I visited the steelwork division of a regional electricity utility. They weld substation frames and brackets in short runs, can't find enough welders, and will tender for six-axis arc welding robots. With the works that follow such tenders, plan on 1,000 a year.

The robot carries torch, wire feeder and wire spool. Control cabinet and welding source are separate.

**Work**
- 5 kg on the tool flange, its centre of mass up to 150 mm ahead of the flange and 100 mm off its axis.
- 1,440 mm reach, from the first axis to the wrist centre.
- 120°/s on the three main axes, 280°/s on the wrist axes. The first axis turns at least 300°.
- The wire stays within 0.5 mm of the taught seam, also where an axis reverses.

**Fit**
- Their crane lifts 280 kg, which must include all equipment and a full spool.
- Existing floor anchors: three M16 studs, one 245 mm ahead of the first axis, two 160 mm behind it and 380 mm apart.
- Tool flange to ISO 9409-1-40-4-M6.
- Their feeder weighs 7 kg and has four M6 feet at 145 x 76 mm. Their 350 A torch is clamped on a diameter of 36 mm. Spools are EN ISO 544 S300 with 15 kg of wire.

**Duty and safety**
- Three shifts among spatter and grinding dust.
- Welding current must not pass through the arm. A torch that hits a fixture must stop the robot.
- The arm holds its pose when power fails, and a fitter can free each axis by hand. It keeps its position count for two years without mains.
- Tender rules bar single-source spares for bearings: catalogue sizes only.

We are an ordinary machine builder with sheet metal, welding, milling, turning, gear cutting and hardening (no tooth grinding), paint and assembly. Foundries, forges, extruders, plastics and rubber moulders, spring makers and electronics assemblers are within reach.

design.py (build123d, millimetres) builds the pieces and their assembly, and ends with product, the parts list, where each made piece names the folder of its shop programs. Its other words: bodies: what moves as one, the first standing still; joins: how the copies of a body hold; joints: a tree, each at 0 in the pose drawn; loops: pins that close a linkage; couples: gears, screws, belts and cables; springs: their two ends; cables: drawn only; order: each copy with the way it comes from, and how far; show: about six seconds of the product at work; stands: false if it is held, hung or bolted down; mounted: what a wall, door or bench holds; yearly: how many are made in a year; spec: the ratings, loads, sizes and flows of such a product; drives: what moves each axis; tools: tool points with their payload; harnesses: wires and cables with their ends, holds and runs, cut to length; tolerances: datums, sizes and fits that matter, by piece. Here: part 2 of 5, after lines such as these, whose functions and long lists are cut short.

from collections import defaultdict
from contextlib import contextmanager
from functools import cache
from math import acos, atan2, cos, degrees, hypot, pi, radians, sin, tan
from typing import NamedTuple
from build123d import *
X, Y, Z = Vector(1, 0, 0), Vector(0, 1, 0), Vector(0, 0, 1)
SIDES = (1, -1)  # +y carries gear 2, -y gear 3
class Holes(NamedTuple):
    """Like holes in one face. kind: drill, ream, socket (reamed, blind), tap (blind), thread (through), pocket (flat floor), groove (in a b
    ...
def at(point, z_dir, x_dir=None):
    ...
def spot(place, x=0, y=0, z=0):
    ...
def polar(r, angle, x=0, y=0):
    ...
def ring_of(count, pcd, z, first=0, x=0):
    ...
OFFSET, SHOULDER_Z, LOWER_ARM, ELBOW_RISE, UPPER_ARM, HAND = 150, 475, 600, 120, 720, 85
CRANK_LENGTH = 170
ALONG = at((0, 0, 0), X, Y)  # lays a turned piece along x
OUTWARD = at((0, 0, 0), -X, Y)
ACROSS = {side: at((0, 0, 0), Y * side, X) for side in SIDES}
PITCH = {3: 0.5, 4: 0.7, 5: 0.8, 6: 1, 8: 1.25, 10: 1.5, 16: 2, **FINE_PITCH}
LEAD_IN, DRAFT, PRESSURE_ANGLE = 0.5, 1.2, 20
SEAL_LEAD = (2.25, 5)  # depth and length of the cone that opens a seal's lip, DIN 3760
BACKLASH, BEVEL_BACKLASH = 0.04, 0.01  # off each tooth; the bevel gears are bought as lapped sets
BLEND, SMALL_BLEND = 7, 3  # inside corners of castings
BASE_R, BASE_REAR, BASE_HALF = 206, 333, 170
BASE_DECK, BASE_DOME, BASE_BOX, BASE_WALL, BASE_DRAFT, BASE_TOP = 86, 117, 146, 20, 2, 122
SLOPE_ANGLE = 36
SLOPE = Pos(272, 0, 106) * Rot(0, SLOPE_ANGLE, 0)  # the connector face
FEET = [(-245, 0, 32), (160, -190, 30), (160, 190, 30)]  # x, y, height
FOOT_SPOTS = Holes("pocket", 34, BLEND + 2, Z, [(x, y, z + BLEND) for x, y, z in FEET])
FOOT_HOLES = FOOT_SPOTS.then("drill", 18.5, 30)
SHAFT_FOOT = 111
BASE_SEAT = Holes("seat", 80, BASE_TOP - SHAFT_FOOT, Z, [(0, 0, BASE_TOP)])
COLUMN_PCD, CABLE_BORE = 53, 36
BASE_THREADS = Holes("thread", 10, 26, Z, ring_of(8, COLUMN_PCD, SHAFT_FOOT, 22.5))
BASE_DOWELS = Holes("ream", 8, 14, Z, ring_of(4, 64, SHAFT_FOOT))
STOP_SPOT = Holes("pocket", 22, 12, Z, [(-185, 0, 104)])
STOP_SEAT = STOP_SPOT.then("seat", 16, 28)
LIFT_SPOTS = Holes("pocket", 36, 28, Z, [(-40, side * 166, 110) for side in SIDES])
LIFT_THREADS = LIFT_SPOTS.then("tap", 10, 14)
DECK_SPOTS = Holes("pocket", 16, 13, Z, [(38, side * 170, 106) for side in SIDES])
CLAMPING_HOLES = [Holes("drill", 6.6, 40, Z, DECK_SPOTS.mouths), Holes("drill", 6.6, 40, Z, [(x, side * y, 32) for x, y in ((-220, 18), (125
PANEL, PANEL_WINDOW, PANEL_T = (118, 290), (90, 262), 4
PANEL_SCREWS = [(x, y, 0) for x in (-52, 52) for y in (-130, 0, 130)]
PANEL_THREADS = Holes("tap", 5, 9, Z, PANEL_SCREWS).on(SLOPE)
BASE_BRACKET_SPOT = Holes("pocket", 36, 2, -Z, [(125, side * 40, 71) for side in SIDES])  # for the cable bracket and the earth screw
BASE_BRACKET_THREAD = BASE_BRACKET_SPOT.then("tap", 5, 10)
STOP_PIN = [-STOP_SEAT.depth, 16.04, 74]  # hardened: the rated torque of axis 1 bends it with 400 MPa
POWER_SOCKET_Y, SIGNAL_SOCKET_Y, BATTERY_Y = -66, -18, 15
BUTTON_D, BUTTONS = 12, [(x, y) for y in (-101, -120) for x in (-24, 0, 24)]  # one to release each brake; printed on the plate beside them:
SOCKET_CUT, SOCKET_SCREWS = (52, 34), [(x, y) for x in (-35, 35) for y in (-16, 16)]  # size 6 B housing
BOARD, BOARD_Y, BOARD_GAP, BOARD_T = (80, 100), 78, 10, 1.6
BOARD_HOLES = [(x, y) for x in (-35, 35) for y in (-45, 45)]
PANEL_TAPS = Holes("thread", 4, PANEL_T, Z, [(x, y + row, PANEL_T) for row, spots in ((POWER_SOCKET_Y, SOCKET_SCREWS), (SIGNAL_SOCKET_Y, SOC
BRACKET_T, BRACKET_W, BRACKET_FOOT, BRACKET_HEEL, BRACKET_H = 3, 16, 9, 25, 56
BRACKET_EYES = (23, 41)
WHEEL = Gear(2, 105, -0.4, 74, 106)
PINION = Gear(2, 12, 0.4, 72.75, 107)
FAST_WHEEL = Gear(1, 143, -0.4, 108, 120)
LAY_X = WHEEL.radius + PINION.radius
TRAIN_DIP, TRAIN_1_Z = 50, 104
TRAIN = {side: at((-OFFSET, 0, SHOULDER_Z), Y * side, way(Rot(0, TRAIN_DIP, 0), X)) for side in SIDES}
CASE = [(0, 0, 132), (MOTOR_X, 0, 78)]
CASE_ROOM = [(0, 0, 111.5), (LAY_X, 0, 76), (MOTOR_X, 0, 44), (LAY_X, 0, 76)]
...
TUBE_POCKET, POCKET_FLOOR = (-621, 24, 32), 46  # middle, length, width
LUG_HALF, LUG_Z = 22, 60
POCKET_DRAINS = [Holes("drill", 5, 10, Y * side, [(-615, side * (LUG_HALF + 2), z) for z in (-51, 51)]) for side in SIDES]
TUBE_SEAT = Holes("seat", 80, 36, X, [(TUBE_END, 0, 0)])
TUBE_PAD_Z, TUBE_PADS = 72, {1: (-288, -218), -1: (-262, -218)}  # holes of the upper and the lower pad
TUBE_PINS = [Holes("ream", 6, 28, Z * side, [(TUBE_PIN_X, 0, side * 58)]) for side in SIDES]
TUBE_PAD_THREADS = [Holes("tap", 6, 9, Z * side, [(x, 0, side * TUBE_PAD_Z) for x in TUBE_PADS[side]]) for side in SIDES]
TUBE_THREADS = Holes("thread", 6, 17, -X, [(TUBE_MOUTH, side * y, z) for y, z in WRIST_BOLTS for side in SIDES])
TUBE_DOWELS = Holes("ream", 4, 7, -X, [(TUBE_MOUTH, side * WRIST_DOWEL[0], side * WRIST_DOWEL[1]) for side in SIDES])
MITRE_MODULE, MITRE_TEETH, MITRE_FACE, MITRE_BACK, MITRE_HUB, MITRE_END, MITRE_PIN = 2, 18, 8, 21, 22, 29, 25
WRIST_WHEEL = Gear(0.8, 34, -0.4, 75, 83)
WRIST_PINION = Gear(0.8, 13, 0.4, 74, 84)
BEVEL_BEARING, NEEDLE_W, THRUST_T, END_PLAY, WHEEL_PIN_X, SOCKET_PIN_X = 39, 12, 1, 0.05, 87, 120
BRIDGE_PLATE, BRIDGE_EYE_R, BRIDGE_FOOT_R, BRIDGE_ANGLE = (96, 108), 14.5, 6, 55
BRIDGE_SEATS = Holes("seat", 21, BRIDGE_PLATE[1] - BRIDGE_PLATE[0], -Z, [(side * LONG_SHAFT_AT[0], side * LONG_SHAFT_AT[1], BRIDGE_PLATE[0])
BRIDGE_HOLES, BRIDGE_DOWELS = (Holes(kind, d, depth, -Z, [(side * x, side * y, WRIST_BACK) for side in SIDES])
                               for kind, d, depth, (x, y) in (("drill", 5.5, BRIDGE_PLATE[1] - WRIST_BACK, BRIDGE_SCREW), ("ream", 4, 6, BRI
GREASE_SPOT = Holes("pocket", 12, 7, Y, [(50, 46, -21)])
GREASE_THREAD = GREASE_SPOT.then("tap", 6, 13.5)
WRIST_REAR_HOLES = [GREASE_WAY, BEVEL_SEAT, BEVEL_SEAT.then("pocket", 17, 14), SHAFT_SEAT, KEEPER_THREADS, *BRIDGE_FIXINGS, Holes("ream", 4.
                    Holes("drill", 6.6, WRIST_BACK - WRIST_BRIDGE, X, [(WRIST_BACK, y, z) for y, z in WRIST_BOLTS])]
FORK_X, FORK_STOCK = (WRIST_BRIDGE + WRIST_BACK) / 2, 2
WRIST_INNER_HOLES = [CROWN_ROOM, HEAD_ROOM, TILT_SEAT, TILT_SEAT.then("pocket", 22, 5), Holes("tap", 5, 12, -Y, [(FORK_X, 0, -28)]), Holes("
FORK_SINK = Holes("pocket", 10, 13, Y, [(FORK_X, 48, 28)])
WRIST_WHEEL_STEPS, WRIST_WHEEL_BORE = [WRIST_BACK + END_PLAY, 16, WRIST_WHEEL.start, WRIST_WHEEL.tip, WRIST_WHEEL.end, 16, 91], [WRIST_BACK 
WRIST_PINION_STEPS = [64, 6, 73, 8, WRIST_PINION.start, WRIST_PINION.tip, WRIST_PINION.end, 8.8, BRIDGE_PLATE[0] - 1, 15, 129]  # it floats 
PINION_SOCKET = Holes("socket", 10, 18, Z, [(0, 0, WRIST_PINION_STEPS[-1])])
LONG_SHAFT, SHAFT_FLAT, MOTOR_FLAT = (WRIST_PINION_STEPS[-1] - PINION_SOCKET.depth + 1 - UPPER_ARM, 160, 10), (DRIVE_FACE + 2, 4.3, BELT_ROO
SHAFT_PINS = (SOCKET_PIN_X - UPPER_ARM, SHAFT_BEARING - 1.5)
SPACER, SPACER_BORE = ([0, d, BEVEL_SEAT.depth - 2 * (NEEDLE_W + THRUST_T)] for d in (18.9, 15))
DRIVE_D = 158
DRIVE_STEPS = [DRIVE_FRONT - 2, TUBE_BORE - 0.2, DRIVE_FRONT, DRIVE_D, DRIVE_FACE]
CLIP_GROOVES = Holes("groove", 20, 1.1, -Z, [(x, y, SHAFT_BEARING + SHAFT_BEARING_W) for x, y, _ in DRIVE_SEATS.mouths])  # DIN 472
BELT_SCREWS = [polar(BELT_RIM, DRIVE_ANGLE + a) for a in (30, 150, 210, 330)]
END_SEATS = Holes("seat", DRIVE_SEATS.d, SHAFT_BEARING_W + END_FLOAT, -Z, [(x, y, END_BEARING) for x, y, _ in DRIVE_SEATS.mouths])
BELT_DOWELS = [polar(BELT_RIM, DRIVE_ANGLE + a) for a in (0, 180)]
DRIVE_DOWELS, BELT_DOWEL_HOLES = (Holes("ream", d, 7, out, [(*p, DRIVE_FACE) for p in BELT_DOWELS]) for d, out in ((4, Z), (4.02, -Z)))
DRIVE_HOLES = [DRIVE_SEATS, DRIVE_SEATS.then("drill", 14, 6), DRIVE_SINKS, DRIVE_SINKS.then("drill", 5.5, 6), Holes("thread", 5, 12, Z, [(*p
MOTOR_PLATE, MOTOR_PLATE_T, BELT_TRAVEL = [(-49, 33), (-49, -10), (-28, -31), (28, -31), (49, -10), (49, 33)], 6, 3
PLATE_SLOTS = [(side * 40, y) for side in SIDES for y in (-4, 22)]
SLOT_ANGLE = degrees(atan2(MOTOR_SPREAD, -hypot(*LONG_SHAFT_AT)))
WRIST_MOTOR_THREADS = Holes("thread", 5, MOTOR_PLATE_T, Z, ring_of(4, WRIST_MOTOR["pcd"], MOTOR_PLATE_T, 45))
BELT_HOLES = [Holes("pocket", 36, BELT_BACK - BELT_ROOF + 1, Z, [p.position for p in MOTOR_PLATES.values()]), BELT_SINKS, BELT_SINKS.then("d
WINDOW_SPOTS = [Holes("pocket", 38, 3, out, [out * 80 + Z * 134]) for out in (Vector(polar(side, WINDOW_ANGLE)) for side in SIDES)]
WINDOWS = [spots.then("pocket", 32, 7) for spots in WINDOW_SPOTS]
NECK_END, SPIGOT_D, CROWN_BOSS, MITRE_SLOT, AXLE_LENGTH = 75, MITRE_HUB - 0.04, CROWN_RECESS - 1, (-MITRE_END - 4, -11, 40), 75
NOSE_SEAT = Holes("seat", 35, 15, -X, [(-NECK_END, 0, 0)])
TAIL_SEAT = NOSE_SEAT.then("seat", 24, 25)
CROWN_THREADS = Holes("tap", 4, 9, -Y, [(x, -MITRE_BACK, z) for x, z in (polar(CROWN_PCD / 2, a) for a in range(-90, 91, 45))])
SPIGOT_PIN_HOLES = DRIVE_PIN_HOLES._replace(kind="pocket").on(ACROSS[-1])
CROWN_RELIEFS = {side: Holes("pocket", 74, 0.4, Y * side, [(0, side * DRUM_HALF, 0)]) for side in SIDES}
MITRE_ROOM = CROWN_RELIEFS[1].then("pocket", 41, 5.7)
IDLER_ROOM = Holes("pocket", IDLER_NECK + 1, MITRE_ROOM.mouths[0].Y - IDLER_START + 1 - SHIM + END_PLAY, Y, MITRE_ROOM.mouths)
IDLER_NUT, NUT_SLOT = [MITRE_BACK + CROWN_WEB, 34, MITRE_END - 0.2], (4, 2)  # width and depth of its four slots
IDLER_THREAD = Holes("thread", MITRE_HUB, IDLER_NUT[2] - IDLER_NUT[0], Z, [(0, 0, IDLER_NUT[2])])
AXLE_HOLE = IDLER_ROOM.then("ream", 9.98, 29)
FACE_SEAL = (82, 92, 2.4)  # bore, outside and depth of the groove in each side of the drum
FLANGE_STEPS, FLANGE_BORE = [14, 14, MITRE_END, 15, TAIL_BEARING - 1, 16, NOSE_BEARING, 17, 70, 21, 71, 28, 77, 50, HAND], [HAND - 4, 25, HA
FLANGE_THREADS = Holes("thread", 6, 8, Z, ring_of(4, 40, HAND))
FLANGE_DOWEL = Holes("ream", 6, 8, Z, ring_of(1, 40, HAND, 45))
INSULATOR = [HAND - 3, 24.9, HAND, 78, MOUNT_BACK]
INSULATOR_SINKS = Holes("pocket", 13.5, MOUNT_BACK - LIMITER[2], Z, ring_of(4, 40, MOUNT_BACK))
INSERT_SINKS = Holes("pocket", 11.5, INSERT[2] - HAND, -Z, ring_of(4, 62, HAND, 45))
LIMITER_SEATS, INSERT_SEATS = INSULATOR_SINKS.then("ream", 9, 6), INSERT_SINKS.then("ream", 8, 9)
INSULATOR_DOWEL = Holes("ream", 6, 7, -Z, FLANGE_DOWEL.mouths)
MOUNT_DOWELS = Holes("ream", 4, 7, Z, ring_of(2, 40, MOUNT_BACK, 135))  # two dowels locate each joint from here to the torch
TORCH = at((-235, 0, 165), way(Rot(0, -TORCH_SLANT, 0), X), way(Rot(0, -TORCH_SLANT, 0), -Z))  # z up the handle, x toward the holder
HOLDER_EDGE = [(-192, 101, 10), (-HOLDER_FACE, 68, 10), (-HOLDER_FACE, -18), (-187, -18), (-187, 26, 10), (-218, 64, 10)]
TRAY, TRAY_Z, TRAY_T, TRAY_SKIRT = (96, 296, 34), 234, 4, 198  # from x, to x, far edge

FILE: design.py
# The feeder may be live: its feet stand on flanged phenolic bushes, and their screws bear on phenolic washers under the tray
FOOT_BUSH, FOOT_BUSH_BORE, FOOT_WASHER_T = [-3.6, 10, 0, 20, 4], [-3.6, 6.4, 4], 2
FEEDER_FOOT = TRAY_Z + TRAY_T + FOOT_BUSH[-1]
TRAY_SCREWS = [(x, 212) for x in (115, 175, 232, 256)]
TRAY_HOLES = [(x, TRAY_SCREWS[0][1]) for x in (150, 200)]  # spare holes in its skirt
CARRIER_SLOTS, CARRIER_HOLES = [(9, 22, 4, x, 184) for x in (127, 230)], [(x, 188) for x in (105, 165, 209)]  # for other feeders' trays
FEEDER_SCREWS = [(x, y) for x in (125, 270) for y in (-62, 14)]
FEEDER = (58, 340, -85, 30, 276, 430)
HOSE_SOCKET, HOSE_PLUG_LENGTH = (FEEDER[0], -12, 356), 200
HOSE_ARM, HOSE_ARM_T = (222, 302, 100, 214, 249), 5  # from x, bend, reach, bottom, top
HOSE_FOOT, HOSE_STEP, HOSE_TIP = (198, 228), (264, 280), 24  # bottom and top of its foot; where it rises; the slant of its tip
SPOOL_AT, SPOOL_Y, SPOOL_RIBS = (52, 88), 170, 48
SPOOL_D, SPOOL_W, SPOOL_BORE, SPOOL_DRIVE = 270, 100, 52, 44.5  # a D270 spool; bore, width and driving hole are those of EN ISO 544 S300, which also has room
PLATE_Y, PLATE_T = 157, 5
HUB_FACE = SPOOL_Y - PLATE_Y - PLATE_T
HUB_THREAD = (HUB_FACE + SPOOL_W - 2, HUB_FACE + SPOOL_W + 10)  # for spools to 103 wide
PLATE_EDGE = [(-74, -82), (56, -124), (142, 100), (230, 216), (212, 230), (104, 112), (-2, 146)]
LINER_EYE = (213, 213)  # the wire's liner is tied to the tip of the plate's arm
PLATE_POSTS = [polar(120, 133), polar(120, 86)]  # two of the cover's screws carry the plate
PLATE_FOOT, PLATE_HOLE = (7, -96), (-50, -64)
POST, POST_BORE = [COVER_FACE - COVER_SINKS.depth, 14.5, PLATE_Y], [COVER_FACE - COVER_SINKS.depth, 8.5, PLATE_Y]


# ================================================================ sketches and tools that pieces share
def wrap(circles):
    """The face that a taut band encloses round circles (x, y, r), listed anticlockwise."""
    spans = []
    for (x, y, r), (u, v, s) in zip(circles, [*circles[1:], circles[0]]):
        normal = degrees(atan2(v - y, u - x) - acos((r - s) / hypot(u - x, v - y)))
        spans.append((polar(r, normal, x, y), polar(s, normal, u, v), normal))
    edges = []
    for k, (x, y, r) in enumerate(circles):
        (_, arrive, before), (leave, end, after) = spans[k - 1], spans[k]
        edges += [Edge.make_three_point_arc(arrive, polar(r, before + (after - before) % 360 / 2, x, y), leave), Edge.make_line(leave, end)]
    return Face(Wire(edges))


def grown(circles, by):
    return [(x, y, r + by) for x, y, r in circles]


def outline(points, radius=0):
    face = Face(Wire.make_polygon(points))
    return face.fillet_2d(radius, face.vertices()) if radius else face


def rounded(corners):
    """The face inside corners (x, y), or (x, y, radius)."""
    face = outline([corner[:2] for corner in corners])
    for x, y, radius in (corner for corner in corners if len(corner) == 3):
        face = face.fillet_2d(radius, [face.vertices().sort_by_distance((x, y, 0))[0]])
    return face


def oblong(width, height, radius=0, x=0, y=0):
    return outline([(x + i * width / 2, y + j * height / 2) for i, j in ((-1, -1), (1, -1), (1, 1), (-1, 1))], radius)


def disc(d, x=0, y=0):
    return Face(Wire.make_circle(d / 2, Plane((x, y, 0))))


def hexagon(across):
    return outline([polar(across / 2 / cos(pi / 6), 60 * k) for k in range(6)])


def slab(face, start, end):
    """A sketch in x and y, extruded between two heights."""
    return Solid.extrude(Pos(0, 0, start) * face, Z * (end - start))


def side_slab(face, start, end):
    """A sketch in x and z, extruded between two values of y."""
    return Solid.extrude(Pos(0, start, 0) * Rot(90, 0, 0) * face, Y * (end - start))


def cast_slab(face, half):
    """A sketch in x and z, drawn with draft to both sides of y = 0."""
    one = Rot(90, 0, 0) * Solid.extrude_taper(face, Z * half, DRAFT)
    return one + one.mirror(Plane.XZ)


def drum(d, start, end, x=0, y=0):
    return Solid.make_cylinder(d / 2, end - start, Plane((x, y, start)))


def cone(d0, d1, start, end, x=0, y=0):
    return Solid.make_cone(d0 / 2, d1 / 2, end - start, Plane((x, y, start)))


def block(x0, x1, y0, y1, z0, z1):
    return Solid.make_box(x1 - x0, y1 - y0, z1 - z0, Plane((x0, y0, z0)))


def spun(points, radius=0):
    """A section (r, z), revolved about z."""
    return Solid.revolve(Rot(90, 0, 0) * outline(points, radius), 360, Axis.Z)


def eased(solid, radius, axis=Axis.Z, ends=(-1,)):
    """The solid with the edges of its end faces rounded."""
    faces = solid.faces().filter_by(axis).sort_by(axis)
    return solid.fillet(radius, [edge for k in ends for edge in faces[k].outer_wire().edges()])


def contour(steps, inside=False, sharp=None, track=None):
    """Points (r, z) along steps [z, d, z, d, ..., z], with a lead-in on each exposed corner but those of the diameter sharp; an end of the diameter track has a seal's."""
    zs, ds, sign = steps[::2], steps[1::2], -1 if inside else 1
    points = []
    for k, d in enumerate(ds):
        for end, other in ((0, k - 1), (1, k + 1)):
            rise = sign * (d - ds[other]) / 2 if 0 <= other < len(ds) else 9
            size = 0 if d == sharp or rise < 0.75 else LEAD_IN if rise > 1.6 and d > 12 and zs[k + 1] - zs[k] > 1.5 else 0.3
            size, length = SEAL_LEAD if d == track and not 0 <= other < len(ds) else (size, size)
            corner = [(d / 2 - sign * size, zs[k + end]), (d / 2, zs[k + end] + (-length if end else length))]
            points += corner[::-1 if end else 1] if size else corner[:1]
    return points


def section(steps, bore=None, sharp=None, track=None):
    """Points (r, z) round the half section of a turned piece; the bore may be blind."""
    inner = contour(bore, True) if bore else [(0, steps[0]), (0, steps[-1])]
    if bore and bore[0] > steps[0]:
        inner = [(0, steps[0]), (0, bore[0]), (bore[1] / 2, bore[0]), *inner[2:]]
    elif bore and bore[-1] < steps[-1]:
        inner = [*inner[:-2], (bore[-2] / 2, bore[-1]), (0, bore[-1]), (0, steps[-1])]
    return contour(steps, sharp=sharp, track=track) + inner[::-1]


def turned(steps, bore=None):
    """The sketch that a turned piece is revolved from."""
    return Rot(90, 0, 0) * outline(section(steps, bore))


def tap_drill(d):
    return round(d - PITCH[d] + 0.01, 1)


def cutters(*groups):
    """The room of each hole; a blind thread has its core drilled three pitches deeper."""
    rooms = []
    for holes in groups:
        r, depth = holes.d / 2, holes.depth
        section = [(r, 0), (r, -depth), (0, -depth)]
        if holes.kind == "seat":
            section[:1] = [(r + LEAD_IN, 0), (r, -LEAD_IN)]
        if holes.kind == "tap":
            core, floor = tap_drill(holes.d) / 2, -depth - 3 * PITCH[holes.d]
            section[2:] = [(core, -depth), (core, floor), (0, floor)]
        if holes.kind == "socket":
            section[2:] = [(0, -depth - 0.3 * holes.d)]
        room = spun([(0, 0), *section])
        rooms += [place * room for place in holes.places()]
    return rooms


def cross_hole(z, across, d=3):
    return Holes("ream", d, across + 1, X, [(across / 2 + 0.5, 0, z)])


def half_tooth(module, teeth, shift, r, backlash=BACKLASH):
    """Half the angle that an involute tooth spans at radius r, in radians."""
    angle, pitch_r = radians(PRESSURE_ANGLE), module * teeth / 2
    local = acos(min(pitch_r * cos(angle) / r, 1))
    return (module * (pi / 2 + 2 * shift * tan(angle)) - backlash) / (2 * pitch_r) + tan(angle) - angle - tan(local) + local


def toothed(gear):
    """The toothed part of a spur gear; a tooth stands on +x."""
    root, top = gear.radius + gear.module * (gear.shift - 1.25), gear.tip / 2
    radii = [root, (root + top) / 2, top] if gear.teeth > 40 else [root + (top - root) * k / 5 for k in range(6)]
    flanks = [[Vector(polar(r, 360 * k / gear.teeth + side * degrees(half_tooth(*gear[:3], r)))) for r in radii[::-side]] for k in range(gear.teeth) for side in (-1, 1)]
    edges = []
    for flank, following in zip(flanks, [*flanks[1:], flanks[0]]):
        edges += [Edge.make_three_point_arc(*flank) if len(flank) == 3 else Edge.make_spline(flank), Edge.make_line(flank[-1], following[0])]
    return slab(Face(Wire(edges)), gear.start, gear.end)


def gear_body(gear, steps, track=None):
    """The sketch of a gear's hub or shaft, which runs through under its teeth."""
    core = gear.tip / 2 - 2.4 * gear.module
    return Rot(90, 0, 0) * outline([(core if r == gear.tip / 2 else r, z) for r, z in section(steps, sharp=gear.tip, track=track)])


def bore_room(bore):
    return spun([(0, bore[0]), *contour(bore, True), (0, bore[-1])])


def bevel(module, teeth, mate, face, back, shift=0.0):
    """A straight bevel gear with its apex at the origin and its back at z = back; a tooth stands on +x."""
    slant, reach = atan2(teeth, mate), module * hypot(teeth, mate) / 2
    virtual, small = teeth / 2 / cos(slant), 1 - face / reach

    def heel(rise):
        return module * (teeth / 2 + rise * cos(slant)), module * (mate / 2 - rise * sin(slant))

    tip, root = heel(0.9 + shift), heel(shift - 1.4)
    blank = spun([(0, root[1] * small), (root[0] * small, root[1] * small), (tip[0] * small, tip[1] * small), tip, root, (root[0], back), (0, back)])
    flank = []
    for rise in [shift + step for step in ((-1.25, 1.1) if virtual > 100 else (-1.25, -0.55, 0, 0.5, 1.1))]:
        half = (pi / 2 / virtual - half_tooth(module, 2 * virtual, shift, module * (virtual + rise), BEVEL_BACKLASH)) / cos(slant)
        r, z = heel(rise)
        flank.append(Vector(r * cos(half), r * sin(half), z))
    corners = flank + [Vector(p.X, -p.Y, p.Z) for p in flank[::-1]]
    toe, end = ([p * (depth / p.dot(Vector(sin(slant), 0, cos(slant)))) for p in corners] for depth in (reach - face - 1, reach + 1))
    gap = Solid(Shell([outline(toe), outline(end), *[outline([toe[k - 1], toe[k], end[k], end[k - 1]]) for k in range(len(toe))]]))
    return blank.cut(*[Rot(0, 0, 360 * (k + 0.5) / teeth) * gap for k in range(teeth)])


def key_seat(width, length, middle, floor):
    return at((0, 0, middle), X, Z) * slab(wrap([(side * (length - width) / 2, 0, width / 2) for side in SIDES]), floor, floor + width)


def key_way(width, length, middle, floor):
    return block(0, floor + width + KEY_PLAY, -width / 2, width / 2, middle - length, middle + length)


def folded(points, thickness, radius):
    """The section of a bent sheet: its one face runs through the points, and the metal lies to the left."""
    path = [Vector(p) for p in points]
    normals = [Z.cross((b - a).normalized()) for a, b in zip(path, path[1:])]
    pairs = list(zip([normals[0], *normals], [*normals, normals[-1]]))
    other = [p + (a + b) * (thickness / (1 + a.dot(b))) for p, (a, b) in zip(path, pairs)]
    face = outline(path + other[::-1])
    for p, q, (a, b) in list(zip(path, other, pairs))[1:-1]:
        for corner, r in zip((q, p) if a.cross(b).Z > 0 else (p, q), (radius, radius + thickness)):
            face = face.fillet_2d(r, [face.vertices().sort_by_distance(corner)[0]])
    return face


# ================================================================ base
def base_skirt(inset, foot):
    """The round skirt with its dome, inset from the outside and standing on z = foot."""
    r, lean = BASE_R - inset, tan(radians(BASE_DRAFT))
    half = [(0, foot), (r - foot * lean, foot), (r - BASE_DECK * lean, BASE_DECK - 0.7 * inset, 22 - inset), (r - 46, BASE_DOME - 10 - inset, 120), (90, BASE_DOME - inset), (0, BASE_DOME - inset)]
    return Solid.revolve(Rot(90, 0, 0) * rounded(half), 360, Axis.Z)


def base_box(inset, foot):
    """The rear box with the sloping connector face."""
    shrink = inset + foot * tan(radians(BASE_DRAFT))
    plan = Pos(0, 0, foot) * oblong(BASE_REAR - shrink, 2 * (BASE_HALF - shrink), 28 + inset / 2 - shrink, (BASE_REAR - shrink) / 2)
    face, tail = spot(SLOPE, z=-2 - inset), spot(SLOPE, 110, 0, -2 - inset)
    ridge = face.X - (BASE_BOX - inset - face.Z) / tan(radians(SLOPE_ANGLE))
    side = rounded([(60, foot - 1), (tail.X, foot - 1), (tail.X, tail.Z), (ridge, BASE_BOX - inset, 22), (150 + inset / 2, BASE_BOX - inset, 22), (60, 40 - inset)])
    box = (Solid.extrude_taper(plan, Z * 200, BASE_DRAFT) & side_slab(side, -250, 250)).solid()
    upright = [f for f in box.faces() if abs(f.normal_at().Z) < 0.1 and f.normal_at().X > -0.5]
    upper = [f for f in box.faces() if f.normal_at().Z > 0.1]
    return box.fillet(12 - inset / 2, [e for f in upper for e in f.edges() if any(e.is_same(other) for wall in upright for other in wall.edges())])


@cache
def base_room():
    with BuildPart() as room:
        add([base_skirt(BASE_WALL, -10), base_box(BASE_WALL, -10)])
        add(cone(116, 124, SHAFT_FOOT - BASE_THREADS.depth, 130), mode=Mode.SUBTRACT)
        add([cone(48, 54, 56, 130, x, y) for x, y, _ in STOP_SPOT.mouths + LIFT_SPOTS.mouths], mode=Mode.SUBTRACT)
        add([cone(28, 34, z, 150, x, y) for x, y, z in BASE_BRACKET_SPOT.mouths], mode=Mode.SUBTRACT)
    return room.part


@cache
def base_casting(stock=0):
    with BuildPart() as base:
        add([base_skirt(0, -stock), base_box(0, -stock), cone(170, 166, 110, BASE_TOP + stock)])
        fillet(base.edges(Select.NEW), SMALL_BLEND)
        add(SLOPE * Solid.extrude_taper(Pos(0, 0, -3) * oblong(PANEL[0] + 5, PANEL[1] + 5, 10), Z * (stock + 3), 40))
        for x, y, z in FEET:
            extrude(Pos(0, 0, z) * wrap([(x, y, 26), (40, 0.9 * y, 26) if y else (0.82 * x, 0, 33)]), -z - stock, taper=-BASE_DRAFT)
            fillet(base.edges(Select.NEW), BLEND)
        add(base_room(), mode=Mode.SUBTRACT)
        add(SLOPE * slab(oblong(*PANEL_WINDOW, 8), -BASE_WALL - 6, 8), mode=Mode.SUBTRACT)
    return base.part


def make_base():
    with BuildPart() as base:
        add(base_casting())
        add(cutters(FOOT_SPOTS, FOOT_HOLES, BASE_SEAT, BASE_SEAT.then("pocket", CABLE_BORE, 27), BASE_THREADS, BASE_DOWELS, STOP_SPOT, STOP_SEAT), mode=Mode.SUBTRACT)
        add(cutters(LIFT_SPOTS, LIFT_THREADS, DECK_SPOTS, *CLAMPING_HOLES, PANEL_THREADS, BASE_BRACKET_SPOT, BASE_BRACKET_THREAD), mode=Mode.SUBTRACT)
    return base.part


def make_stop_pin():
    with BuildPart() as pin:
        revolve(turned(STOP_PIN))
    return pin.part


def panel_blank():
    with BuildSketch() as blank:
        RectangleRounded(*PANEL, 8)
        with Locations(*PANEL_SCREWS):
            Circle(2.75, mode=Mode.SUBTRACT)
        with Locations((0, POWER_SOCKET_Y), (0, SIGNAL_SOCKET_Y)):
            RectangleRounded(*SOCKET_CUT, 2, mode=Mode.SUBTRACT)
        with Locations(*BUTTONS):
            Circle(BUTTON_D / 2 + 0.15, mode=Mode.SUBTRACT)
        with Locations(*[(x, y + BOARD_Y) for x, y in BOARD_HOLES]):
            Circle(2.1, mode=Mode.SUBTRACT)
    return blank.face()


def make_connector_plate():
    blank = panel_blank()
    with BuildPart() as plate:
        extrude(blank, PANEL_T)
        add(cutters(PANEL_TAPS), mode=Mode.SUBTRACT)
    return plate.part


def make_measuring_board():
    with BuildPart() as board:
        with BuildSketch():
            Rectangle(*BOARD)
            with Locations(*BOARD_HOLES):
                Circle(1.6, mode=Mode.SUBTRACT)
        extrude(amount=BOARD_T)
    return board.part


def make_cable_bracket():
    with BuildPart() as bracket:
        add(side_slab(folded([(-BRACKET_FOOT, 0), (BRACKET_HEEL + BRACKET_T, 0), (BRACKET_HEEL + BRACKET_T, BRACKET_H)], BRACKET_T, BRACKET_T), -BRACKET_W / 2, BRACKET_W / 2))
        add([drum(5.5, 0, BRACKET_T), *[ALONG * drum(6, BRACKET_HEEL, BRACKET_HEEL + BRACKET_T, 0, z) for z in BRACKET_EYES]], mode=Mode.SUBTRACT)
    return bracket.part


# ================================================================ main gear unit
def wheel_dish(hub):
    """The forged hollow between a hub of that diameter and the rim, which overhangs the bearing's boss."""
    lean, mouth = tan(radians(DISH_DRAFT)), WHEEL.start - 10
    return spun([(hub / 2 + (z - INNER_CONE) * lean, z) for z in (mouth, DISH_FLOOR)] + [(DISH_R - (z - WHEEL.start) * lean, z) for z in (DISH_FLOOR, mouth)], 5)


def column_dish():
    return Pos(0, 0, TRAIN_1_Z) * wheel_dish(COLUMN_HUB)


def make_column_wheel():
    with BuildPart() as wheel:
        revolve(gear_body(COLUMN_WHEEL, COLUMN_STEPS, COLUMN_TRACK))
        add(toothed(COLUMN_WHEEL))
        add([bore_room(COLUMN_BORE), column_dish(), *cutters(COLUMN_HOLES, COLUMN_DOWELS)], mode=Mode.SUBTRACT)
    return wheel.part


def guide_bore():
    r = GUIDE_BORE / 2
    return [(r + GUIDE_FLARE, GUIDE[0]), (r, GUIDE[0] + GUIDE_FLARE), (r, GUIDE[-1] - GUIDE_FLARE), (r + GUIDE_FLARE, GUIDE[-1])]


def make_cable_guide():
    start, d, end = GUIDE
    with BuildPart() as guide:
        add(spun([(d / 2, end), (d / 2, start), *guide_bore()]))
        add(Pos(0, 0, GUIDE_CLIP) * make_ring(GUIDE_CORE, d, GUIDE_GROOVE), mode=Mode.SUBTRACT)
    return guide.part


def make_column_cap():
    with BuildPart() as cap:
        revolve(turned(COLUMN_CAP, COLUMN_CAP_BORE))
    return cap.part

def make_output_wheel():
    with BuildPart() as wheel:
        revolve(gear_body(WHEEL, WHEEL_STEPS, WHEEL_TRACK))
        add(toothed(WHEEL))
        add([bore_room(WHEEL_BORE), wheel_dish(WHEEL_HUB), *cutters(WHEEL_HOLES, WHEEL_DOWELS)], mode=Mode.SUBTRACT)
        add(Pos(0, 0, WHEEL.start) * make_ring(WHEEL_JOURNAL, WHEEL_HUB + 4, INNER_CONE - WHEEL.start), mode=Mode.SUBTRACT)
    return wheel.part


def make_pinion_shaft():
    with BuildPart() as shaft:
        revolve(gear_body(PINION, LAY_STEPS))
        add(toothed(PINION))
        add([key_seat(*LAY_KEY)], mode=Mode.SUBTRACT)
    return shaft.part


def make_first_wheel():
    with BuildPart() as wheel:
        revolve(gear_body(FAST_WHEEL, FAST_STEPS))
        add(toothed(FAST_WHEEL))
        add([bore_room(FAST_BORE) + key_way(*LAY_KEY), *cutters(FAST_HOLES)], mode=Mode.SUBTRACT)
    return wheel.part


@cache
def frame_body(stock=0):
    """The outside of the turning frame: the deck of gear 1, the apron, and the two upright gear cases."""
    with BuildPart() as pocket:
        add(side_slab(outline(FRAME_POCKET), -APRON_GAP, APRON_GAP))
        fillet([e for e in pocket.edges() if abs(e.center().Y) > 1 and e.center().X < -150], POCKET_R)
    with BuildPart() as frame:
        add(side_slab(outline([(x, z - stock * (z == FRAME_FOOT)) for x, z in [(FRAME_BLOCK[0][0] + 0.36 * stock, FRAME_FOOT), *FRAME_BLOCK[1:]]]), -FRAME_SIDE, FRAME_SIDE))
        fillet([e for e in frame.edges() if abs(e.center().Y) > 1 and -190 < e.center().X < -150 and e.center().Z < 300], APRON_R)
        add(pocket.part, mode=Mode.SUBTRACT)
        add([block(-300, 100, -CASE_BACK, CASE_BACK, APRON_TOP, 500), block(-100, 100, -CASE_BACK, CASE_BACK, FRAME_DECK, 500)], mode=Mode.SUBTRACT)
        for side in SIDES:
            add(TRAIN[side] * slab(wrap(grown(CASE, 2 - stock / 2)), CASE_JOINT + stock, 140), mode=Mode.SUBTRACT)
            add(TRAIN[side] * eased(slab(wrap(CASE), CASE_BACK, CASE_JOINT + stock), 40, ends=(0,)))
            add(TRAIN[side] * eased(drum(52, ARM_FACE, 90, LAY_X), 4, ends=(0,)))
            add(Pos(-OFFSET, 0, SHOULDER_Z) * side_slab(wrap(SPRING_EAR), side * (CASE_JOINT - EAR_T), side * (CASE_JOINT + stock)))
        add(eased(slab(wrap(CASE), FRAME_FOOT - stock, FRAME_DECK), 6))
        fillet(frame.edges(Select.NEW), BLEND)
        add([drum(144, FRAME_ROOF, COLUMN_TOP), eased(drum(48, FRAME_ROOF, 245, LAY_X), 4), slab(oblong(*MOTOR_PAD), FRAME_ROOF, MOTOR_1_Z + stock)])
        add([drum(22, FRAME_ROOF, z + stock, x, y) for x, y, z in FRAME_BRACKET_THREAD.mouths])
        add([drum(42, FRAME_ROOF, COLUMN_TOP, x, y) for x, y, _ in OIL_WAY.mouths])
        add([place * drum(26, -32, 0) for place in DRAIN_THREADS.places()])
        for angle, (*lug, start) in zip((-STOP_2, STOP_2), STOP_LUGS):
            add(Pos(-OFFSET, 0, SHOULDER_Z) * Rot(0, angle, 0) * side_slab(oblong(*lug), start, 90))
        fillet(frame.edges(Select.NEW), SMALL_BLEND)
    return frame.part


@cache
def frame_casting(stock=0):
    with BuildPart() as case_room:
        add(eased(slab(wrap(CASE_ROOM), CASE_FLOOR, 140), 14, ends=(0,)))
        add([drum(116, 0, CASE_CUP.mouths[0][2]), drum(52, 0, LAY_SEAT.mouths[0][2], LAY_X)], mode=Mode.SUBTRACT)
        add([Rot(0, 0, angle) * side_slab(outline(CASE_RIB), -4, 4) for angle in range(0, 360, 60)], mode=Mode.SUBTRACT)
    with BuildPart() as frame:
        add(frame_body(stock))
        add([TRAIN[side] * case_room.part for side in SIDES], mode=Mode.SUBTRACT)
        add(eased(slab(wrap(CASE_ROOM), SUMP_UNDER, FRAME_ROOF), 3), mode=Mode.SUBTRACT)
    return frame.part


def make_turning_frame():
    with BuildPart() as frame:
        add(frame_casting())
        for side in SIDES:
            add(cutters(*[holes.on(TRAIN[side]) for holes in CASE_HOLES], EAR_HOLES[side]), mode=Mode.SUBTRACT)
        add(cutters(*DECK_HOLES, *MOTOR_1_THREADS, MOTOR_1_GLAND, FRAME_BRACKET_THREAD, FRAME_PLUG_SPOT, FRAME_PLUG_THREAD), mode=Mode.SUBTRACT)
        add(cutters(FILLER_THREAD, DRAIN_THREADS), mode=Mode.SUBTRACT)
        add(cutters(DRAIN_WAYS), mode=Mode.SUBTRACT)
    return frame.part


@cache
def sump_body(stock=0):
    with BuildPart() as sump:
        extrude(Pos(0, 0, FRAME_FOOT + stock) * wrap(CASE), SUMP_UNDER - FRAME_FOOT - stock, taper=1.5)
        add([spun(SUMP_NECK), cone(54, 56, 156, SUMP_UNDER + 1, LAY_X)])
        fillet(sump.edges(Select.NEW), SMALL_BLEND)
        extrude(Pos(0, 0, SUMP_UNDER) * oblong(28, 40, 5, -STOP_SPOT.mouths[0][0]), -SUMP_LUG, taper=3)  # meets the stop pin
    return sump.part


@cache
def sump_casting(stock=0):
    top = FRAME_FOOT + stock
    with BuildPart() as sump:
        add(sump_body(stock))
        extrude(Pos(0, 0, top) * wrap(CASE_ROOM), SUMP_FLOOR - top, taper=3, mode=Mode.SUBTRACT)
        add([spun(SUMP_WELL, 5), spun(SUMP_BASIN), cone(46, 47, SUMP_LEDGE, top, LAY_X)], mode=Mode.SUBTRACT)
        add(cone(58, 54, 138, SUMP_LEDGE, LAY_X) & drum(220, 0, top))
    return sump.part


def make_sump():
    with BuildPart() as sump:
        add(sump_casting())
        add(cutters(*SUMP_HOLES, NECK_SINKS, TAIL_SINKS, SUMP_DRAIN), mode=Mode.SUBTRACT)
    return sump.part


@cache
def cover_casting(stock=0):
    foot = CASE_JOINT - stock
    with BuildPart() as cover:
        for end in (foot, COVER_FACE):
            extrude(Pos(0, 0, COVER_ROOF) * wrap(CASE), end - COVER_ROOF, taper=1.5)
        fillet(cover.edges().group_by(Axis.Z)[-1], 3.5)
        add([cone(162, 134, COVER_FACE, COVER_BOSS), cone(50, 46, COVER_FACE, 139, LAY_X)])
        if stock:
            add(cone(134, 133, COVER_BOSS, COVER_BOSS + stock))
        extrude(Pos(0, 0, COVER_FACE) * oblong(*MOTOR_PAD), MOTOR_FACE + stock - COVER_FACE, taper=3)
        add(eased(Solid.extrude_taper(Pos(0, 0, foot) * wrap(CASE_ROOM), Z * (COVER_ROOF - foot), 3), 2.5), mode=Mode.SUBTRACT)
        add([cone(20, 22, COVER_ROOF - 4, COVER_ROOF, x, y) for x, y, _ in COVER_PLUG_SPOTS.mouths])
    return cover.part


def make_gear_cover():
    with BuildPart() as cover:
        add(cover_casting())
        chamfer(cover.faces().sort_by(Axis.Z)[0].outer_wire().edges(), COVER_SEAM)
        add(cutters(*COVER_OUTSIDE, *COVER_INSIDE), mode=Mode.SUBTRACT)
    return cover.part


def make_bearing_cap():
    with BuildPart() as cap:
        revolve(turned(CAP_STEPS, CAP_BORE))
        with Locations(*ring_of(4, CAP_PCD, CAP_STEPS[-1], 45)):
            Hole(3.3)
    return cap.part


# ================================================================ lower arm
def arm_column(inset):
    wires, corners = [], ROOM_CORNERS if inset else ARM_CORNERS
    for z, front, rear, half in [(z, ARM_FRONT, rear, half) for z, rear, half in ARM_ROWS] + [(LOWER_ARM, 2 - HEAD_R, HEAD_R - 2, ARM_ROWS[-1][2])]:
        front, rear, half, crown = front + inset, rear - inset, half - inset, half * tan(radians(DRAFT))
        side = [(rear - crown, half, corners[0]), (front + crown, half, corners[1])]
        wires.append((Pos(0, 0, z) * rounded([(rear, 0), *side, (front, 0), *[(x, -y, r) for x, y, r in side[::-1]]])).outer_wire())
    return Solid.make_loft(wires, True)


def damper_tooth():
    return Solid.extrude_taper(oblong(*DAMPER_TOOTH), Z * TOOTH_H, 3)


@cache
def arm_body(stock=0):
    with BuildPart() as arm:
        add(eased(cast_slab(disc(2 * HUB_R), HUB_HALF), 5, Axis.Y, (0, -1)))
        add(arm_column(0))
        fillet(arm.edges(Select.NEW), BLEND)
        add(cast_slab(disc(2 * HEAD_R, 0, LOWER_ARM), HEAD_HALF + stock))
        extrude(ACROSS[1] * Pos(0, 0, HUB_HALF) * disc(85), ARM_FACE + stock - HUB_HALF, taper=5)
        add(cast_slab(oblong(20, 20, 3, ARM_FRONT - 1, 511), 30))  # cross bar under the cable window
        fillet(arm.edges(Select.NEW), SMALL_BLEND)
        add(ALONG * slab(oblong(DAMPER[0] + 2, DAMPER[1] + 1 - DAMPER_LIP, 6, DAMPER_AT[0], DAMPER_AT[1] + (1 + DAMPER_LIP) / 2), DAMPER_X, -75))
        fillet(arm.edges(Select.NEW), SMALL_BLEND)
        add(DAMPER_PAD * damper_tooth())
        add(LEAN_BUFFER.places()[0] * drum(BUFFER_D - 1, -30, 0))
        extrude(ACROSS[-1] * Pos(0, 0, 30) * oblong(*MARK_SHELF), 20, taper=DRAFT)
        fillet(arm.edges(Select.NEW), SMALL_BLEND)
        add(side_slab(outline([polar(r, a) for r, a in ((85, 128), (102, 130), (102, 145), (102, 160), (85, 162))], 2), -49, -37))
    return arm.part


def crank_way():
    front, far, foot, top = CRANK_WAY
    side = rounded([(front, foot, CRANK_WAY_R), (110, foot), (110, top), (front, top, CRANK_WAY_R)])
    rear = rounded([(-50, foot), (far, foot), (far, top, CRANK_WAY_R), (-50, top)])
    return side_slab(side, -50, 50) & ALONG * slab(rear, 0, 110)


@cache
def arm_room():
    swung_web = [(0, 0, CRANK_WEB[0]), (*EYE_STOPS[0], CRANK_WEB[1])]
    with BuildPart() as room:
        add(arm_column(ARM_WALL))
        add([side_slab(oblong(7, 22, 3, -10.5, z), -40, 40) for z in ARM_BRIDGES], mode=Mode.SUBTRACT)
        fillet(room.edges(Select.NEW), SMALL_BLEND)
        add([side_slab(oblong(EYE_BUFFERS.depth, 30, 2, x - EYE_BUFFERS.depth / 2, z), -33, 33) for x, _, z in EYE_BUFFERS.mouths], mode=Mode.SUBTRACT)
        fillet(room.edges(Select.NEW), BUFFER_BLEND)
        add(side_slab(disc(2 * HUB_R - 18), -35.5, 35.5))
        add(side_slab(outline([(-56, -110), (110, -110), (110, 90), (-12, 90), (-12, -24)]), -35.5, 35.5) & side_slab(disc(2 * HUB_R + 20), -40, 40) - block(-60, 60, -50, 50, 60, 200))
        add([block(0, 110, -CRANK_ROOM, CRANK_ROOM, 0, 95), side_slab(wrap(grown(swung_web, 3)), -CRANK_ROOM, 0)])
        add(crank_way())  # the crank swings in here
        add([ALONG * slab(oblong(*hole), 30, 80) for hole in HAND_HOLES])
        add(ALONG * slab(oblong(*ARM_WINDOW), -80, 60))
        add(side_slab(disc(42, 0, LOWER_ARM), -40, 40), mode=Mode.SUBTRACT)
        add(side_slab(disc(LOBE_BOSS + 4, *EYE_STOPS[1]), -50, 0))  # the elbow's rod pin swings in here
    return room.part


def make_lower_arm():
    with BuildPart() as arm:
        add(arm_body())
        add(arm_room(), mode=Mode.SUBTRACT)
        add(cutters(ARM_THREADS, ARM_DOWELS, ARM_SEAT, *SPINDLE_SINKS.values(), *SPINDLE_SEATS.values(), SPINDLE_THREAD), mode=Mode.SUBTRACT)
        add(cutters(DAMPER_THREAD, LEAN_BUFFER, EYE_BUFFERS, TIE_HOLES, SHELF_HOLES, *ARM_CLAMPING_HOLES), mode=Mode.SUBTRACT)
    return arm.part


def make_damper():
    with BuildPart() as damper:
        extrude(oblong(*DAMPER[:2], 7), DAMPER[2], taper=8)
        fillet(damper.edges().group_by(Axis.Z)[-1], 3)
        add([drum(7.8, 0, 6), cone(13, 15, 6, DAMPER[2]), damper_tooth()], mode=Mode.SUBTRACT)
    return damper.part


@cache
def crank_casting(stock=0):
    with BuildPart() as crank:
        extrude(Pos(0, 0, CRANK_FACE - stock) * wrap([(0, 0, CRANK_WEB[0]), (CRANK_LENGTH, 0, CRANK_WEB[1])]), CRANK_BACK - CRANK_FACE + stock, taper=2)
        fillet(crank.edges().group_by(Axis.Z)[-1], 2)
        add([cone(79, 78, CRANK_BACK, CRANK_SHOULDER + stock), cone(PIN_BOSS + 2, PIN_BOSS, CRANK_FACE - stock, PIN_END, CRANK_LENGTH)])
        if stock:
            add(cone(71 + 2 * stock, 69 + 2 * stock, CRANK_SHOULDER, ARM_FACE + stock))
    return crank.part


def make_crank():
    with BuildPart() as crank:
        add(crank_casting())
        add(drum(CRANK_HUB, CRANK_SHOULDER, ARM_FACE))
        chamfer(crank.edges().group_by(Axis.Z)[-1], LEAD_IN)
        add(cutters(CRANK_THREADS, CRANK_DOWELS, CRANK_EYE, CRANK_SET_THREAD), mode=Mode.SUBTRACT)
    return crank.part


@cache
def rod_casting(stock=0):
    half = ROD_DEPTH / 2
    with BuildPart() as rod:
        extrude(outline([(0, ROD_SET - half), (LOWER_ARM, -half), (LOWER_ARM, half), (0, ROD_SET + half)]), ROD_SHANK, taper=3)
        fillet(rod.edges().group_by(Axis.Z)[-1].sort_by(SortBy.LENGTH)[-2:], 4)
        mirror(about=Plane.XY)
        for x in (0, LOWER_ARM):
            add([cone(2 * ROD_EYE_R - 1, 2 * ROD_EYE_R, -ROD_HALF - stock, 0, x), cone(2 * ROD_EYE_R, 2 * ROD_EYE_R - 1, 0, ROD_MOUTH + stock, x)])
    return rod.part


def make_parallel_rod():
    with BuildPart() as rod:
        add(rod_casting())
        add(cutters(ROD_SEATS, ROD_SHOULDERS, ROD_GROOVES), mode=Mode.SUBTRACT)
    return rod.part


def make_rod_pin():
    with BuildPart() as pin:
        revolve(turned(ROD_PIN))
        add(cutters(ROD_PIN_THREAD), mode=Mode.SUBTRACT)
    return pin.part


def make_end_washer():
    with BuildPart() as washer:
        revolve(turned(END_WASHER, END_WASHER_BORE))
    return washer.part


def make_rod_washer():
    with BuildPart() as washer:
        revolve(turned(ROD_WASHER, ROD_WASHER_BORE))
    return washer.part


def make_elbow_spindle():
    across, start = SPINDLE_HEX
    with BuildPart() as spindle:
        revolve(turned(SPINDLE))
        add(slab((disc(2 * across) - hexagon(across)).face(), start, SPINDLE[-3]), mode=Mode.SUBTRACT)
        add(cutters(SPINDLE_END_THREAD), mode=Mode.SUBTRACT)
    return spindle.part


def make_spring_bracket():
    """Half of a greased sheave; two go into a spring's eye, one from each side."""
    with BuildPart() as sheave:
        revolve(turned(SHEAVE, SHEAVE_BORE))
    return sheave.part


def make_spring_anchor():
    with BuildPart() as anchor:
        revolve(turned(ANCHOR, ANCHOR_BORE))
    return anchor.part


def make_balance_spring():
    with BuildPart() as spring:
        add(Pos(0, 0, 2 * HOOK_R) * make_ring(SPRING_D - 2 * SPRING_WIRE, SPRING_D, SPRING_FITTED - 4 * HOOK_R))
        with BuildSketch(Plane.XZ), Locations((0, SPRING_FITTED / 2)):
            SlotOverall(SPRING_FITTED, SPRING_D, 90)
            SlotOverall(SPRING_FITTED - SPRING_WIRE, SPRING_D - 2 * SPRING_WIRE, 90, mode=Mode.SUBTRACT)
        extrude(amount=SPRING_WIRE / 2, both=True)
    return spring.part


# ================================================================ upper arm
def lobe_ledge():
    y0, z0 = LEDGE_ROOT
    rows = [ALONG * Pos(0, 0, x) * rounded([(y0 + k * (y - y0), z0 + k * (z - z0), k * r) for y, z, r in LOBE_LEDGE]) for x, k in LEDGE_ROWS]
    return Solid.make_loft([row.outer_wire() for row in rows], True)


def elbow_lobe(stock):
    """The lever that takes the parallel rod, with its boss and gusset."""
    with BuildPart() as lobe:
        add(eased(side_slab(wrap([(0, -2, EAR_R - 3), (CRANK_LENGTH, 0, LOBE_R)]), -EAR_IN - 0.5, 0.5 - EAR_OUT), 4, Axis.Y, (0,)))
        add([side_slab(disc(LOBE_BOSS, CRANK_LENGTH), -EAR_IN - 2, stock - CRANK_FACE), side_slab(rounded(GUSSET), -EAR_OUT, EAR_IN) & slab(rounded(GUSSET_PLAN), -EAR_R, EAR_R)])
        fillet([e for e in lobe.edges(Select.NEW) if e.center().Y < -EAR_IN], SMALL_BLEND)
        add([side_slab(rounded(GUSSET_ROOT), 0.5 - EAR_OUT, GUSSET_SIDE), lobe_ledge()])
    return lobe.part


@cache
def elbow_body(stock=0):
    ear = wrap([(0, 0, EAR_R), (68, 100, 10), (-118, 100, 10)])
    with BuildPart() as housing:
        add(BARREL * drum(2 * BARREL_R, BARREL_FRONT - stock, CHAMBER_FLOOR))
        add(BARREL * eased(slab(wrap(CHAMBER), CHAMBER_FRONT + 2, CHAMBER_JOINT + stock), 9, ends=(0,)))
        fillet(housing.edges(Select.NEW), BLEND)
        add(BARREL * MOTOR_4 * slab(oblong(SLIM_MOTOR["side"], SLIM_MOTOR["side"] + 4, 3), -12, stock))
        add([eased(side_slab(ear, side * EAR_IN, side * EAR_OUT), 4, Axis.Y, (min(-side, 0),)) for side in SIDES])
        fillet(housing.edges(Select.NEW), BLEND)
        add(side_slab(wrap([(x, z, 15) for x, _, z in LOAD_THREADS.mouths]), -50, -PAD_Y - stock))
        fillet(housing.edges(Select.NEW), BLEND)
        add(elbow_lobe(stock))
    return housing.part


@cache
def elbow_room():
    with BuildPart() as room:
        add(BARREL * spun([(0, -160), (49, -160), (49, -117), (45, -113), (45, -100), (52, -92), (52, -8), (45, 0), (45, 60), (0, 60)]))  # thick behind each hole of the load pad
        add(BARREL * slab(wrap(CHAMBER_ROOM), CHAMBER_FLOOR, LID_FACE))
    return room.part


def make_elbow_housing():
    with BuildPart() as housing:
        add(elbow_body())
        add(elbow_room(), mode=Mode.SUBTRACT)
        add(cutters(*[holes.on(BARREL) for holes in (*CHAMBER_HOLES, FRONT_SEAT)], MOTOR_4_THREADS, LOBE_EYE, LOBE_SET_THREAD, LOAD_THREADS), mode=Mode.SUBTRACT)
        add(cutters(*EAR_SEATS.values(), *EAR_SEALS.values(), *CHAMBER_PLUGS, MARK_THREAD), mode=Mode.SUBTRACT)
    return housing.part


def make_elbow_lid():
    with BuildPart() as lid:
        add(slab(wrap(CHAMBER), CHAMBER_JOINT, LID_FACE))
        add(cutters(*LID_HOLES), mode=Mode.SUBTRACT)
    return lid.part


def make_roll_pinion():
    with BuildPart() as shaft:
        revolve(gear_body(ROLL_PINION, ROLL_LAY_STEPS))
        add(toothed(ROLL_PINION))
        add([key_seat(*ROLL_KEY)], mode=Mode.SUBTRACT)
    return shaft.part


def make_roll_wheel():
    with BuildPart() as wheel:
        revolve(gear_body(ROLL_WHEEL, ROLL_STEPS))
        add(toothed(ROLL_WHEEL))
        add([bore_room(ROLL_BORE) + key_way(*ROLL_KEY)], mode=Mode.SUBTRACT)
    return wheel.part

def make_tube_wheel():
    with BuildPart() as wheel:
        revolve(gear_body(TUBE_WHEEL, TUBE_WHEEL_STEPS, TUBE_TRACK))
        add(toothed(TUBE_WHEEL))
        add([bore_room(TUBE_WHEEL_BORE), *cutters(TUBE_WHEEL_HOLES)], mode=Mode.SUBTRACT)
    return wheel.part


def make_tube_shaft():
    with BuildPart() as shaft:
        revolve(turned(TUBE_SHAFT))
        add([drum(TUBE_BORE, TUBE_SHAFT[0], TUBE_SHAFT[-1]), *cutters(TUBE_SHAFT_THREADS, *TUBE_SHAFT_PINS)], mode=Mode.SUBTRACT)
        add(cone(TUBE_BORE + 2 * TUBE_FUNNEL, TUBE_BORE, TUBE_SHAFT[0], TUBE_SHAFT[0] + TUBE_FUNNEL), mode=Mode.SUBTRACT)
    return shaft.part


def tube_loft(rows):
    return Solid.make_loft([(ALONG * Pos(0, 0, x) * oblong(*size)).outer_wire() for x, *size in rows], True)


@cache
def tube_body(stock=0):
    middle, length, width = TUBE_POCKET
    with BuildPart() as tube:
        add(tube_loft([(TUBE_MOUTH - stock, *TUBE_ROWS[0][1:]), TUBE_ROWS[1]]))
        add(ALONG * eased(drum(136, TUBE_ROWS[1][0] - 1, TUBE_END + stock), 8, ends=(0,)))
        fillet(tube.edges(Select.NEW), BLEND)
        for turn, (first, last) in zip((0, 180), TUBE_PADS.values()):
            extrude(Rot(turn, 0, 0) * Pos(0, 0, TUBE_PAD_Z) * oblong(last - first + 30, 28, 5, (first + last) / 2), -24, taper=-5)
            fillet(tube.edges(Select.NEW), BLEND)
            extrude(Rot(turn, 0, 0) * Pos(0, 0, LUG_Z) * oblong(length + 34, 2 * LUG_HALF, 6, middle - 11), -18, taper=-5)
            extrude(Rot(turn, 0, 0) * Pos(0, 0, POCKET_FLOOR) * oblong(length, width, 4, middle), 16, taper=-3, mode=Mode.SUBTRACT)
        split(bisect_by=Plane.YZ.offset(TUBE_MOUTH - stock))
    return tube.part


@cache
def tube_room():
    return tube_loft([(TUBE_MOUTH - 20, *TUBE_ROOM[0][1:]), *TUBE_ROOM[1:], (TUBE_END + 20, *TUBE_ROOM[-1][1:])])


def make_arm_tube():
    with BuildPart() as tube:
        add(tube_body())
        add(tube_room(), mode=Mode.SUBTRACT)
        add(cutters(TUBE_SEAT, TUBE_THREADS, TUBE_DOWELS, *POCKET_DRAINS, *TUBE_PINS, *TUBE_PAD_THREADS), mode=Mode.SUBTRACT)
    return tube.part


def make_drive_flange():
    with BuildPart() as flange:
        revolve(turned(DRIVE_STEPS))
        add(cutters(*DRIVE_HOLES, CLIP_GROOVES), mode=Mode.SUBTRACT)
    return flange.part


@cache
def belt_casting(stock=0):
    foot = DRIVE_FACE - stock
    with BuildPart() as housing:
        add([cone(DRIVE_D, DRIVE_D + 2, foot, BELT_ROOF), cone(DRIVE_D + 2, DRIVE_D + 1, BELT_ROOF, BELT_BACK + stock)])
        add(eased(cone(DRIVE_D - 9, DRIVE_D - 12, foot, BELT_ROOF), 3), mode=Mode.SUBTRACT)
        for x, y in BELT_SCREWS + BELT_DOWELS:
            extrude(Pos(0, 0, foot) * wrap([(0.96 * x, 0.96 * y, 5.5), (x, y, 6.3)]), BELT_ROOF + 1 - foot, taper=-1.2)
    return housing.part


def make_belt_housing():
    with BuildPart() as housing:
        add(belt_casting())
        add(cutters(*BELT_HOLES, END_SEATS, BELT_DOWEL_HOLES, *WINDOW_SPOTS, *WINDOWS), mode=Mode.SUBTRACT)
    return housing.part


def motor_plate_blank():
    with BuildSketch() as blank:
        add(outline(MOTOR_PLATE, 4))
        Circle(WRIST_MOTOR["pilot"] / 2 + 0.15, mode=Mode.SUBTRACT)
        with Locations(*PLATE_SLOTS):
            SlotCenterToCenter(2 * BELT_TRAVEL, 6, SLOT_ANGLE, mode=Mode.SUBTRACT)
    return blank.face()


def make_motor_plate():
    blank = motor_plate_blank()
    with BuildPart() as plate:
        extrude(blank, MOTOR_PLATE_T)
        add(cutters(WRIST_MOTOR_THREADS), mode=Mode.SUBTRACT)
    return plate.part


def make_long_shaft():
    start, end, d = LONG_SHAFT
    with BuildPart() as shaft:
        add(drum(d, start, end))
        add([block(SHAFT_FLAT[1], d, -d, d, SHAFT_FLAT[0], SHAFT_FLAT[2]), *cutters(*[cross_hole(z, d) for z in SHAFT_PINS])], mode=Mode.SUBTRACT)
    return shaft.part


# ================================================================ wrist
def make_wrist_pinion():
    with BuildPart() as pinion:
        revolve(gear_body(WRIST_PINION, WRIST_PINION_STEPS))
        add(toothed(WRIST_PINION))
        add([*cutters(PINION_SOCKET, cross_hole(SOCKET_PIN_X, 15))], mode=Mode.SUBTRACT)
    return pinion.part


def make_wrist_wheel():
    with BuildPart() as wheel:
        revolve(gear_body(WRIST_WHEEL, WRIST_WHEEL_STEPS))
        add(toothed(WRIST_WHEEL))
        add([bore_room(WRIST_WHEEL_BORE), *cutters(cross_hole(WHEEL_PIN_X, WRIST_WHEEL_STEPS[-2]))], mode=Mode.SUBTRACT)
    return wheel.part


def bridge_outlines():
    """Sketches of the pinion bridge's foot and plate."""
    feet = [(x, y, BRIDGE_FOOT_R) for x, y, _ in BRIDGE_HOLES.mouths]
    eyes = [(x, y, BRIDGE_EYE_R) for x, y, _ in BRIDGE_SEATS.mouths]
    return wrap(feet), wrap([circle for pair in zip(eyes, grown(feet, 1)) for circle in pair])


def make_pinion_bridge():
    foot, plate = bridge_outlines()
    with BuildPart() as bridge:
        add([slab(foot, WRIST_BACK, BRIDGE_PLATE[0]), slab(plate, *BRIDGE_PLATE)])
        add(cutters(BRIDGE_SEATS, BRIDGE_HOLES, BRIDGE_DOWELS), mode=Mode.SUBTRACT)
    return bridge.part


def make_bearing_spacer():
    with BuildPart() as spacer:
        revolve(turned(SPACER, SPACER_BORE))
    return spacer.part


@cache
def fork_casting():
    """One half of the wrist fork; the other is the same piece, turned over."""
    _, width, height, corner = TUBE_ROWS[0]
    parting = ACROSS[1] * Pos(0, 0, FORK_GAP - FORK_STOCK)
    bridge = parting * oblong(WRIST_BACK - WRIST_BRIDGE + 2 * FORK_STOCK + 2, 2 * LUG_Z, 2, FORK_X)
    with BuildPart() as half:
        extrude(parting * wrap([(0, 0, WRIST_R), (90, 0, WRIST_R + 1)]), WRIST_HALF - FORK_GAP + FORK_STOCK, taper=2)
        fillet(half.edges().group_by(Axis.Y)[-1], 6)
        add(tube_loft([(20, 2 * WRIST_HALF - 4, 60, 24), (WRIST_BACK + 4, width + 0.5, height - 2, corner)]))
        add(tube_loft([(-60, 150, 170, 10), (10, 104, 122, 24), (WRIST_BACK + 4, width + 1, height, corner)]), mode=Mode.INTERSECT)
        extrude(parting * oblong(2 * (WRIST_BACK + FORK_STOCK + 1), 140), 40, taper=2, mode=Mode.INTERSECT)
        for amount in (LUG_HALF - FORK_GAP + FORK_STOCK, -FORK_GAP):
            extrude(bridge, amount, taper=2)
    return half.part


def neck_reliefs():
    """Sketches of the two steps in a cheek that the neck swings into."""
    return [oblong(WRIST_BRIDGE + 20, 60, 0, WRIST_BRIDGE / 2 - 10, side * 56) - disc(2 * WRIST_R + 0.4) for side in SIDES]


def make_wrist_fork():
    with BuildPart() as half:
        add(fork_casting())
        add(block(-60, WRIST_BACK, 0, 60, -70, 70), mode=Mode.INTERSECT)
        add(block(-60, WRIST_BRIDGE, 0, FORK_GAP, -70, 70), mode=Mode.SUBTRACT)
        for relief in neck_reliefs():
            face = relief.face()
            add(side_slab(face.fillet_2d(4.2, [v for v in face.vertices() if abs(v.Y) < 30]), 0, NECK_GAP), mode=Mode.SUBTRACT)
        add(cutters(*WRIST_REAR_HOLES, *WRIST_INNER_HOLES, FORK_SINK), mode=Mode.SUBTRACT)
        add(cutters(GREASE_SPOT, GREASE_THREAD), mode=Mode.SUBTRACT)
    return half.part


def mitre_slot():
    start, end, width = MITRE_SLOT
    return oblong(end - start, width, 3.2, (start + end) / 2)


@cache
def tilt_casting(stock=0):
    with BuildPart() as housing:
        add(OUTWARD * cone(52, 41, 36, NECK_END + stock))
        add([ACROSS[side] * drum(2 * WRIST_R + 2, DRUM_HALF + stock, 40) for side in SIDES], mode=Mode.SUBTRACT)
        add([ACROSS[side] * cone(2 * DRUM_R + 0.5, 2 * DRUM_R - 0.5, 0, DRUM_HALF + stock) for side in SIDES] if stock else side_slab(disc(2 * DRUM_R), -DRUM_HALF, DRUM_HALF))
        if not stock:
            add(cutters(*CROWN_RELIEFS.values()), mode=Mode.SUBTRACT)
        for d, end in ((CROWN_BOSS, MITRE_BACK), (SPIGOT_D, MITRE_END)):
            add(ACROSS[-1] * (cone(d + 2 * stock + 2, d + 2 * stock, 0, end + stock) if stock else drum(d, 0, end)))
    return housing.part


def make_tilt_housing():
    with BuildPart() as housing:
        add(tilt_casting())
        add(side_slab(mitre_slot(), -MITRE_BACK, MITRE_BACK), mode=Mode.SUBTRACT)
        add([ACROSS[side] * Pos(0, 0, DRUM_HALF - FACE_SEAL[2]) * make_ring(*FACE_SEAL) for side in SIDES], mode=Mode.SUBTRACT)
        add(cutters(NOSE_SEAT, TAIL_SEAT, TAIL_SEAT.then("drill", 19, 3), MITRE_ROOM, IDLER_ROOM, AXLE_HOLE, CROWN_THREADS, SPIGOT_PIN_HOLES), mode=Mode.SUBTRACT)
    return housing.part


def idler_nut_blank():
    width, depth = NUT_SLOT
    with BuildSketch() as blank:
        Circle(IDLER_NUT[1] / 2)
        with PolarLocations(IDLER_NUT[1] / 2, 4):
            Rectangle(2 * depth, width, mode=Mode.SUBTRACT)
    return blank.face()


def make_idler_nut():
    blank = idler_nut_blank()
    with BuildPart() as nut:
        add(slab(blank, *IDLER_NUT[::2]))
        add(cutters(IDLER_THREAD), mode=Mode.SUBTRACT)
    return nut.part


def make_tool_flange():
    with BuildPart() as flange:
        revolve(turned(FLANGE_STEPS, FLANGE_BORE))
        add(cutters(FLANGE_THREADS, FLANGE_DOWEL, cross_hole(MITRE_PIN, FLANGE_STEPS[1], 4)), mode=Mode.SUBTRACT)
    return flange.part


# ================================================================ brackets of the welding equipment
def make_insulating_disc():
    with BuildPart() as insulator:
        revolve(turned(INSULATOR))
        add(cutters(INSULATOR_SINKS, LIMITER_SEATS, INSERT_SINKS, INSERT_SEATS, INSULATOR_DOWEL, MOUNT_DOWELS), mode=Mode.SUBTRACT)
    return insulator.part


def holder_outline():
    end = [spot(TORCH, 32, 0, z) for z in (-18, 18)]
    return rounded([*HOLDER_EDGE, *[(p.X, p.Z) for p in end]])
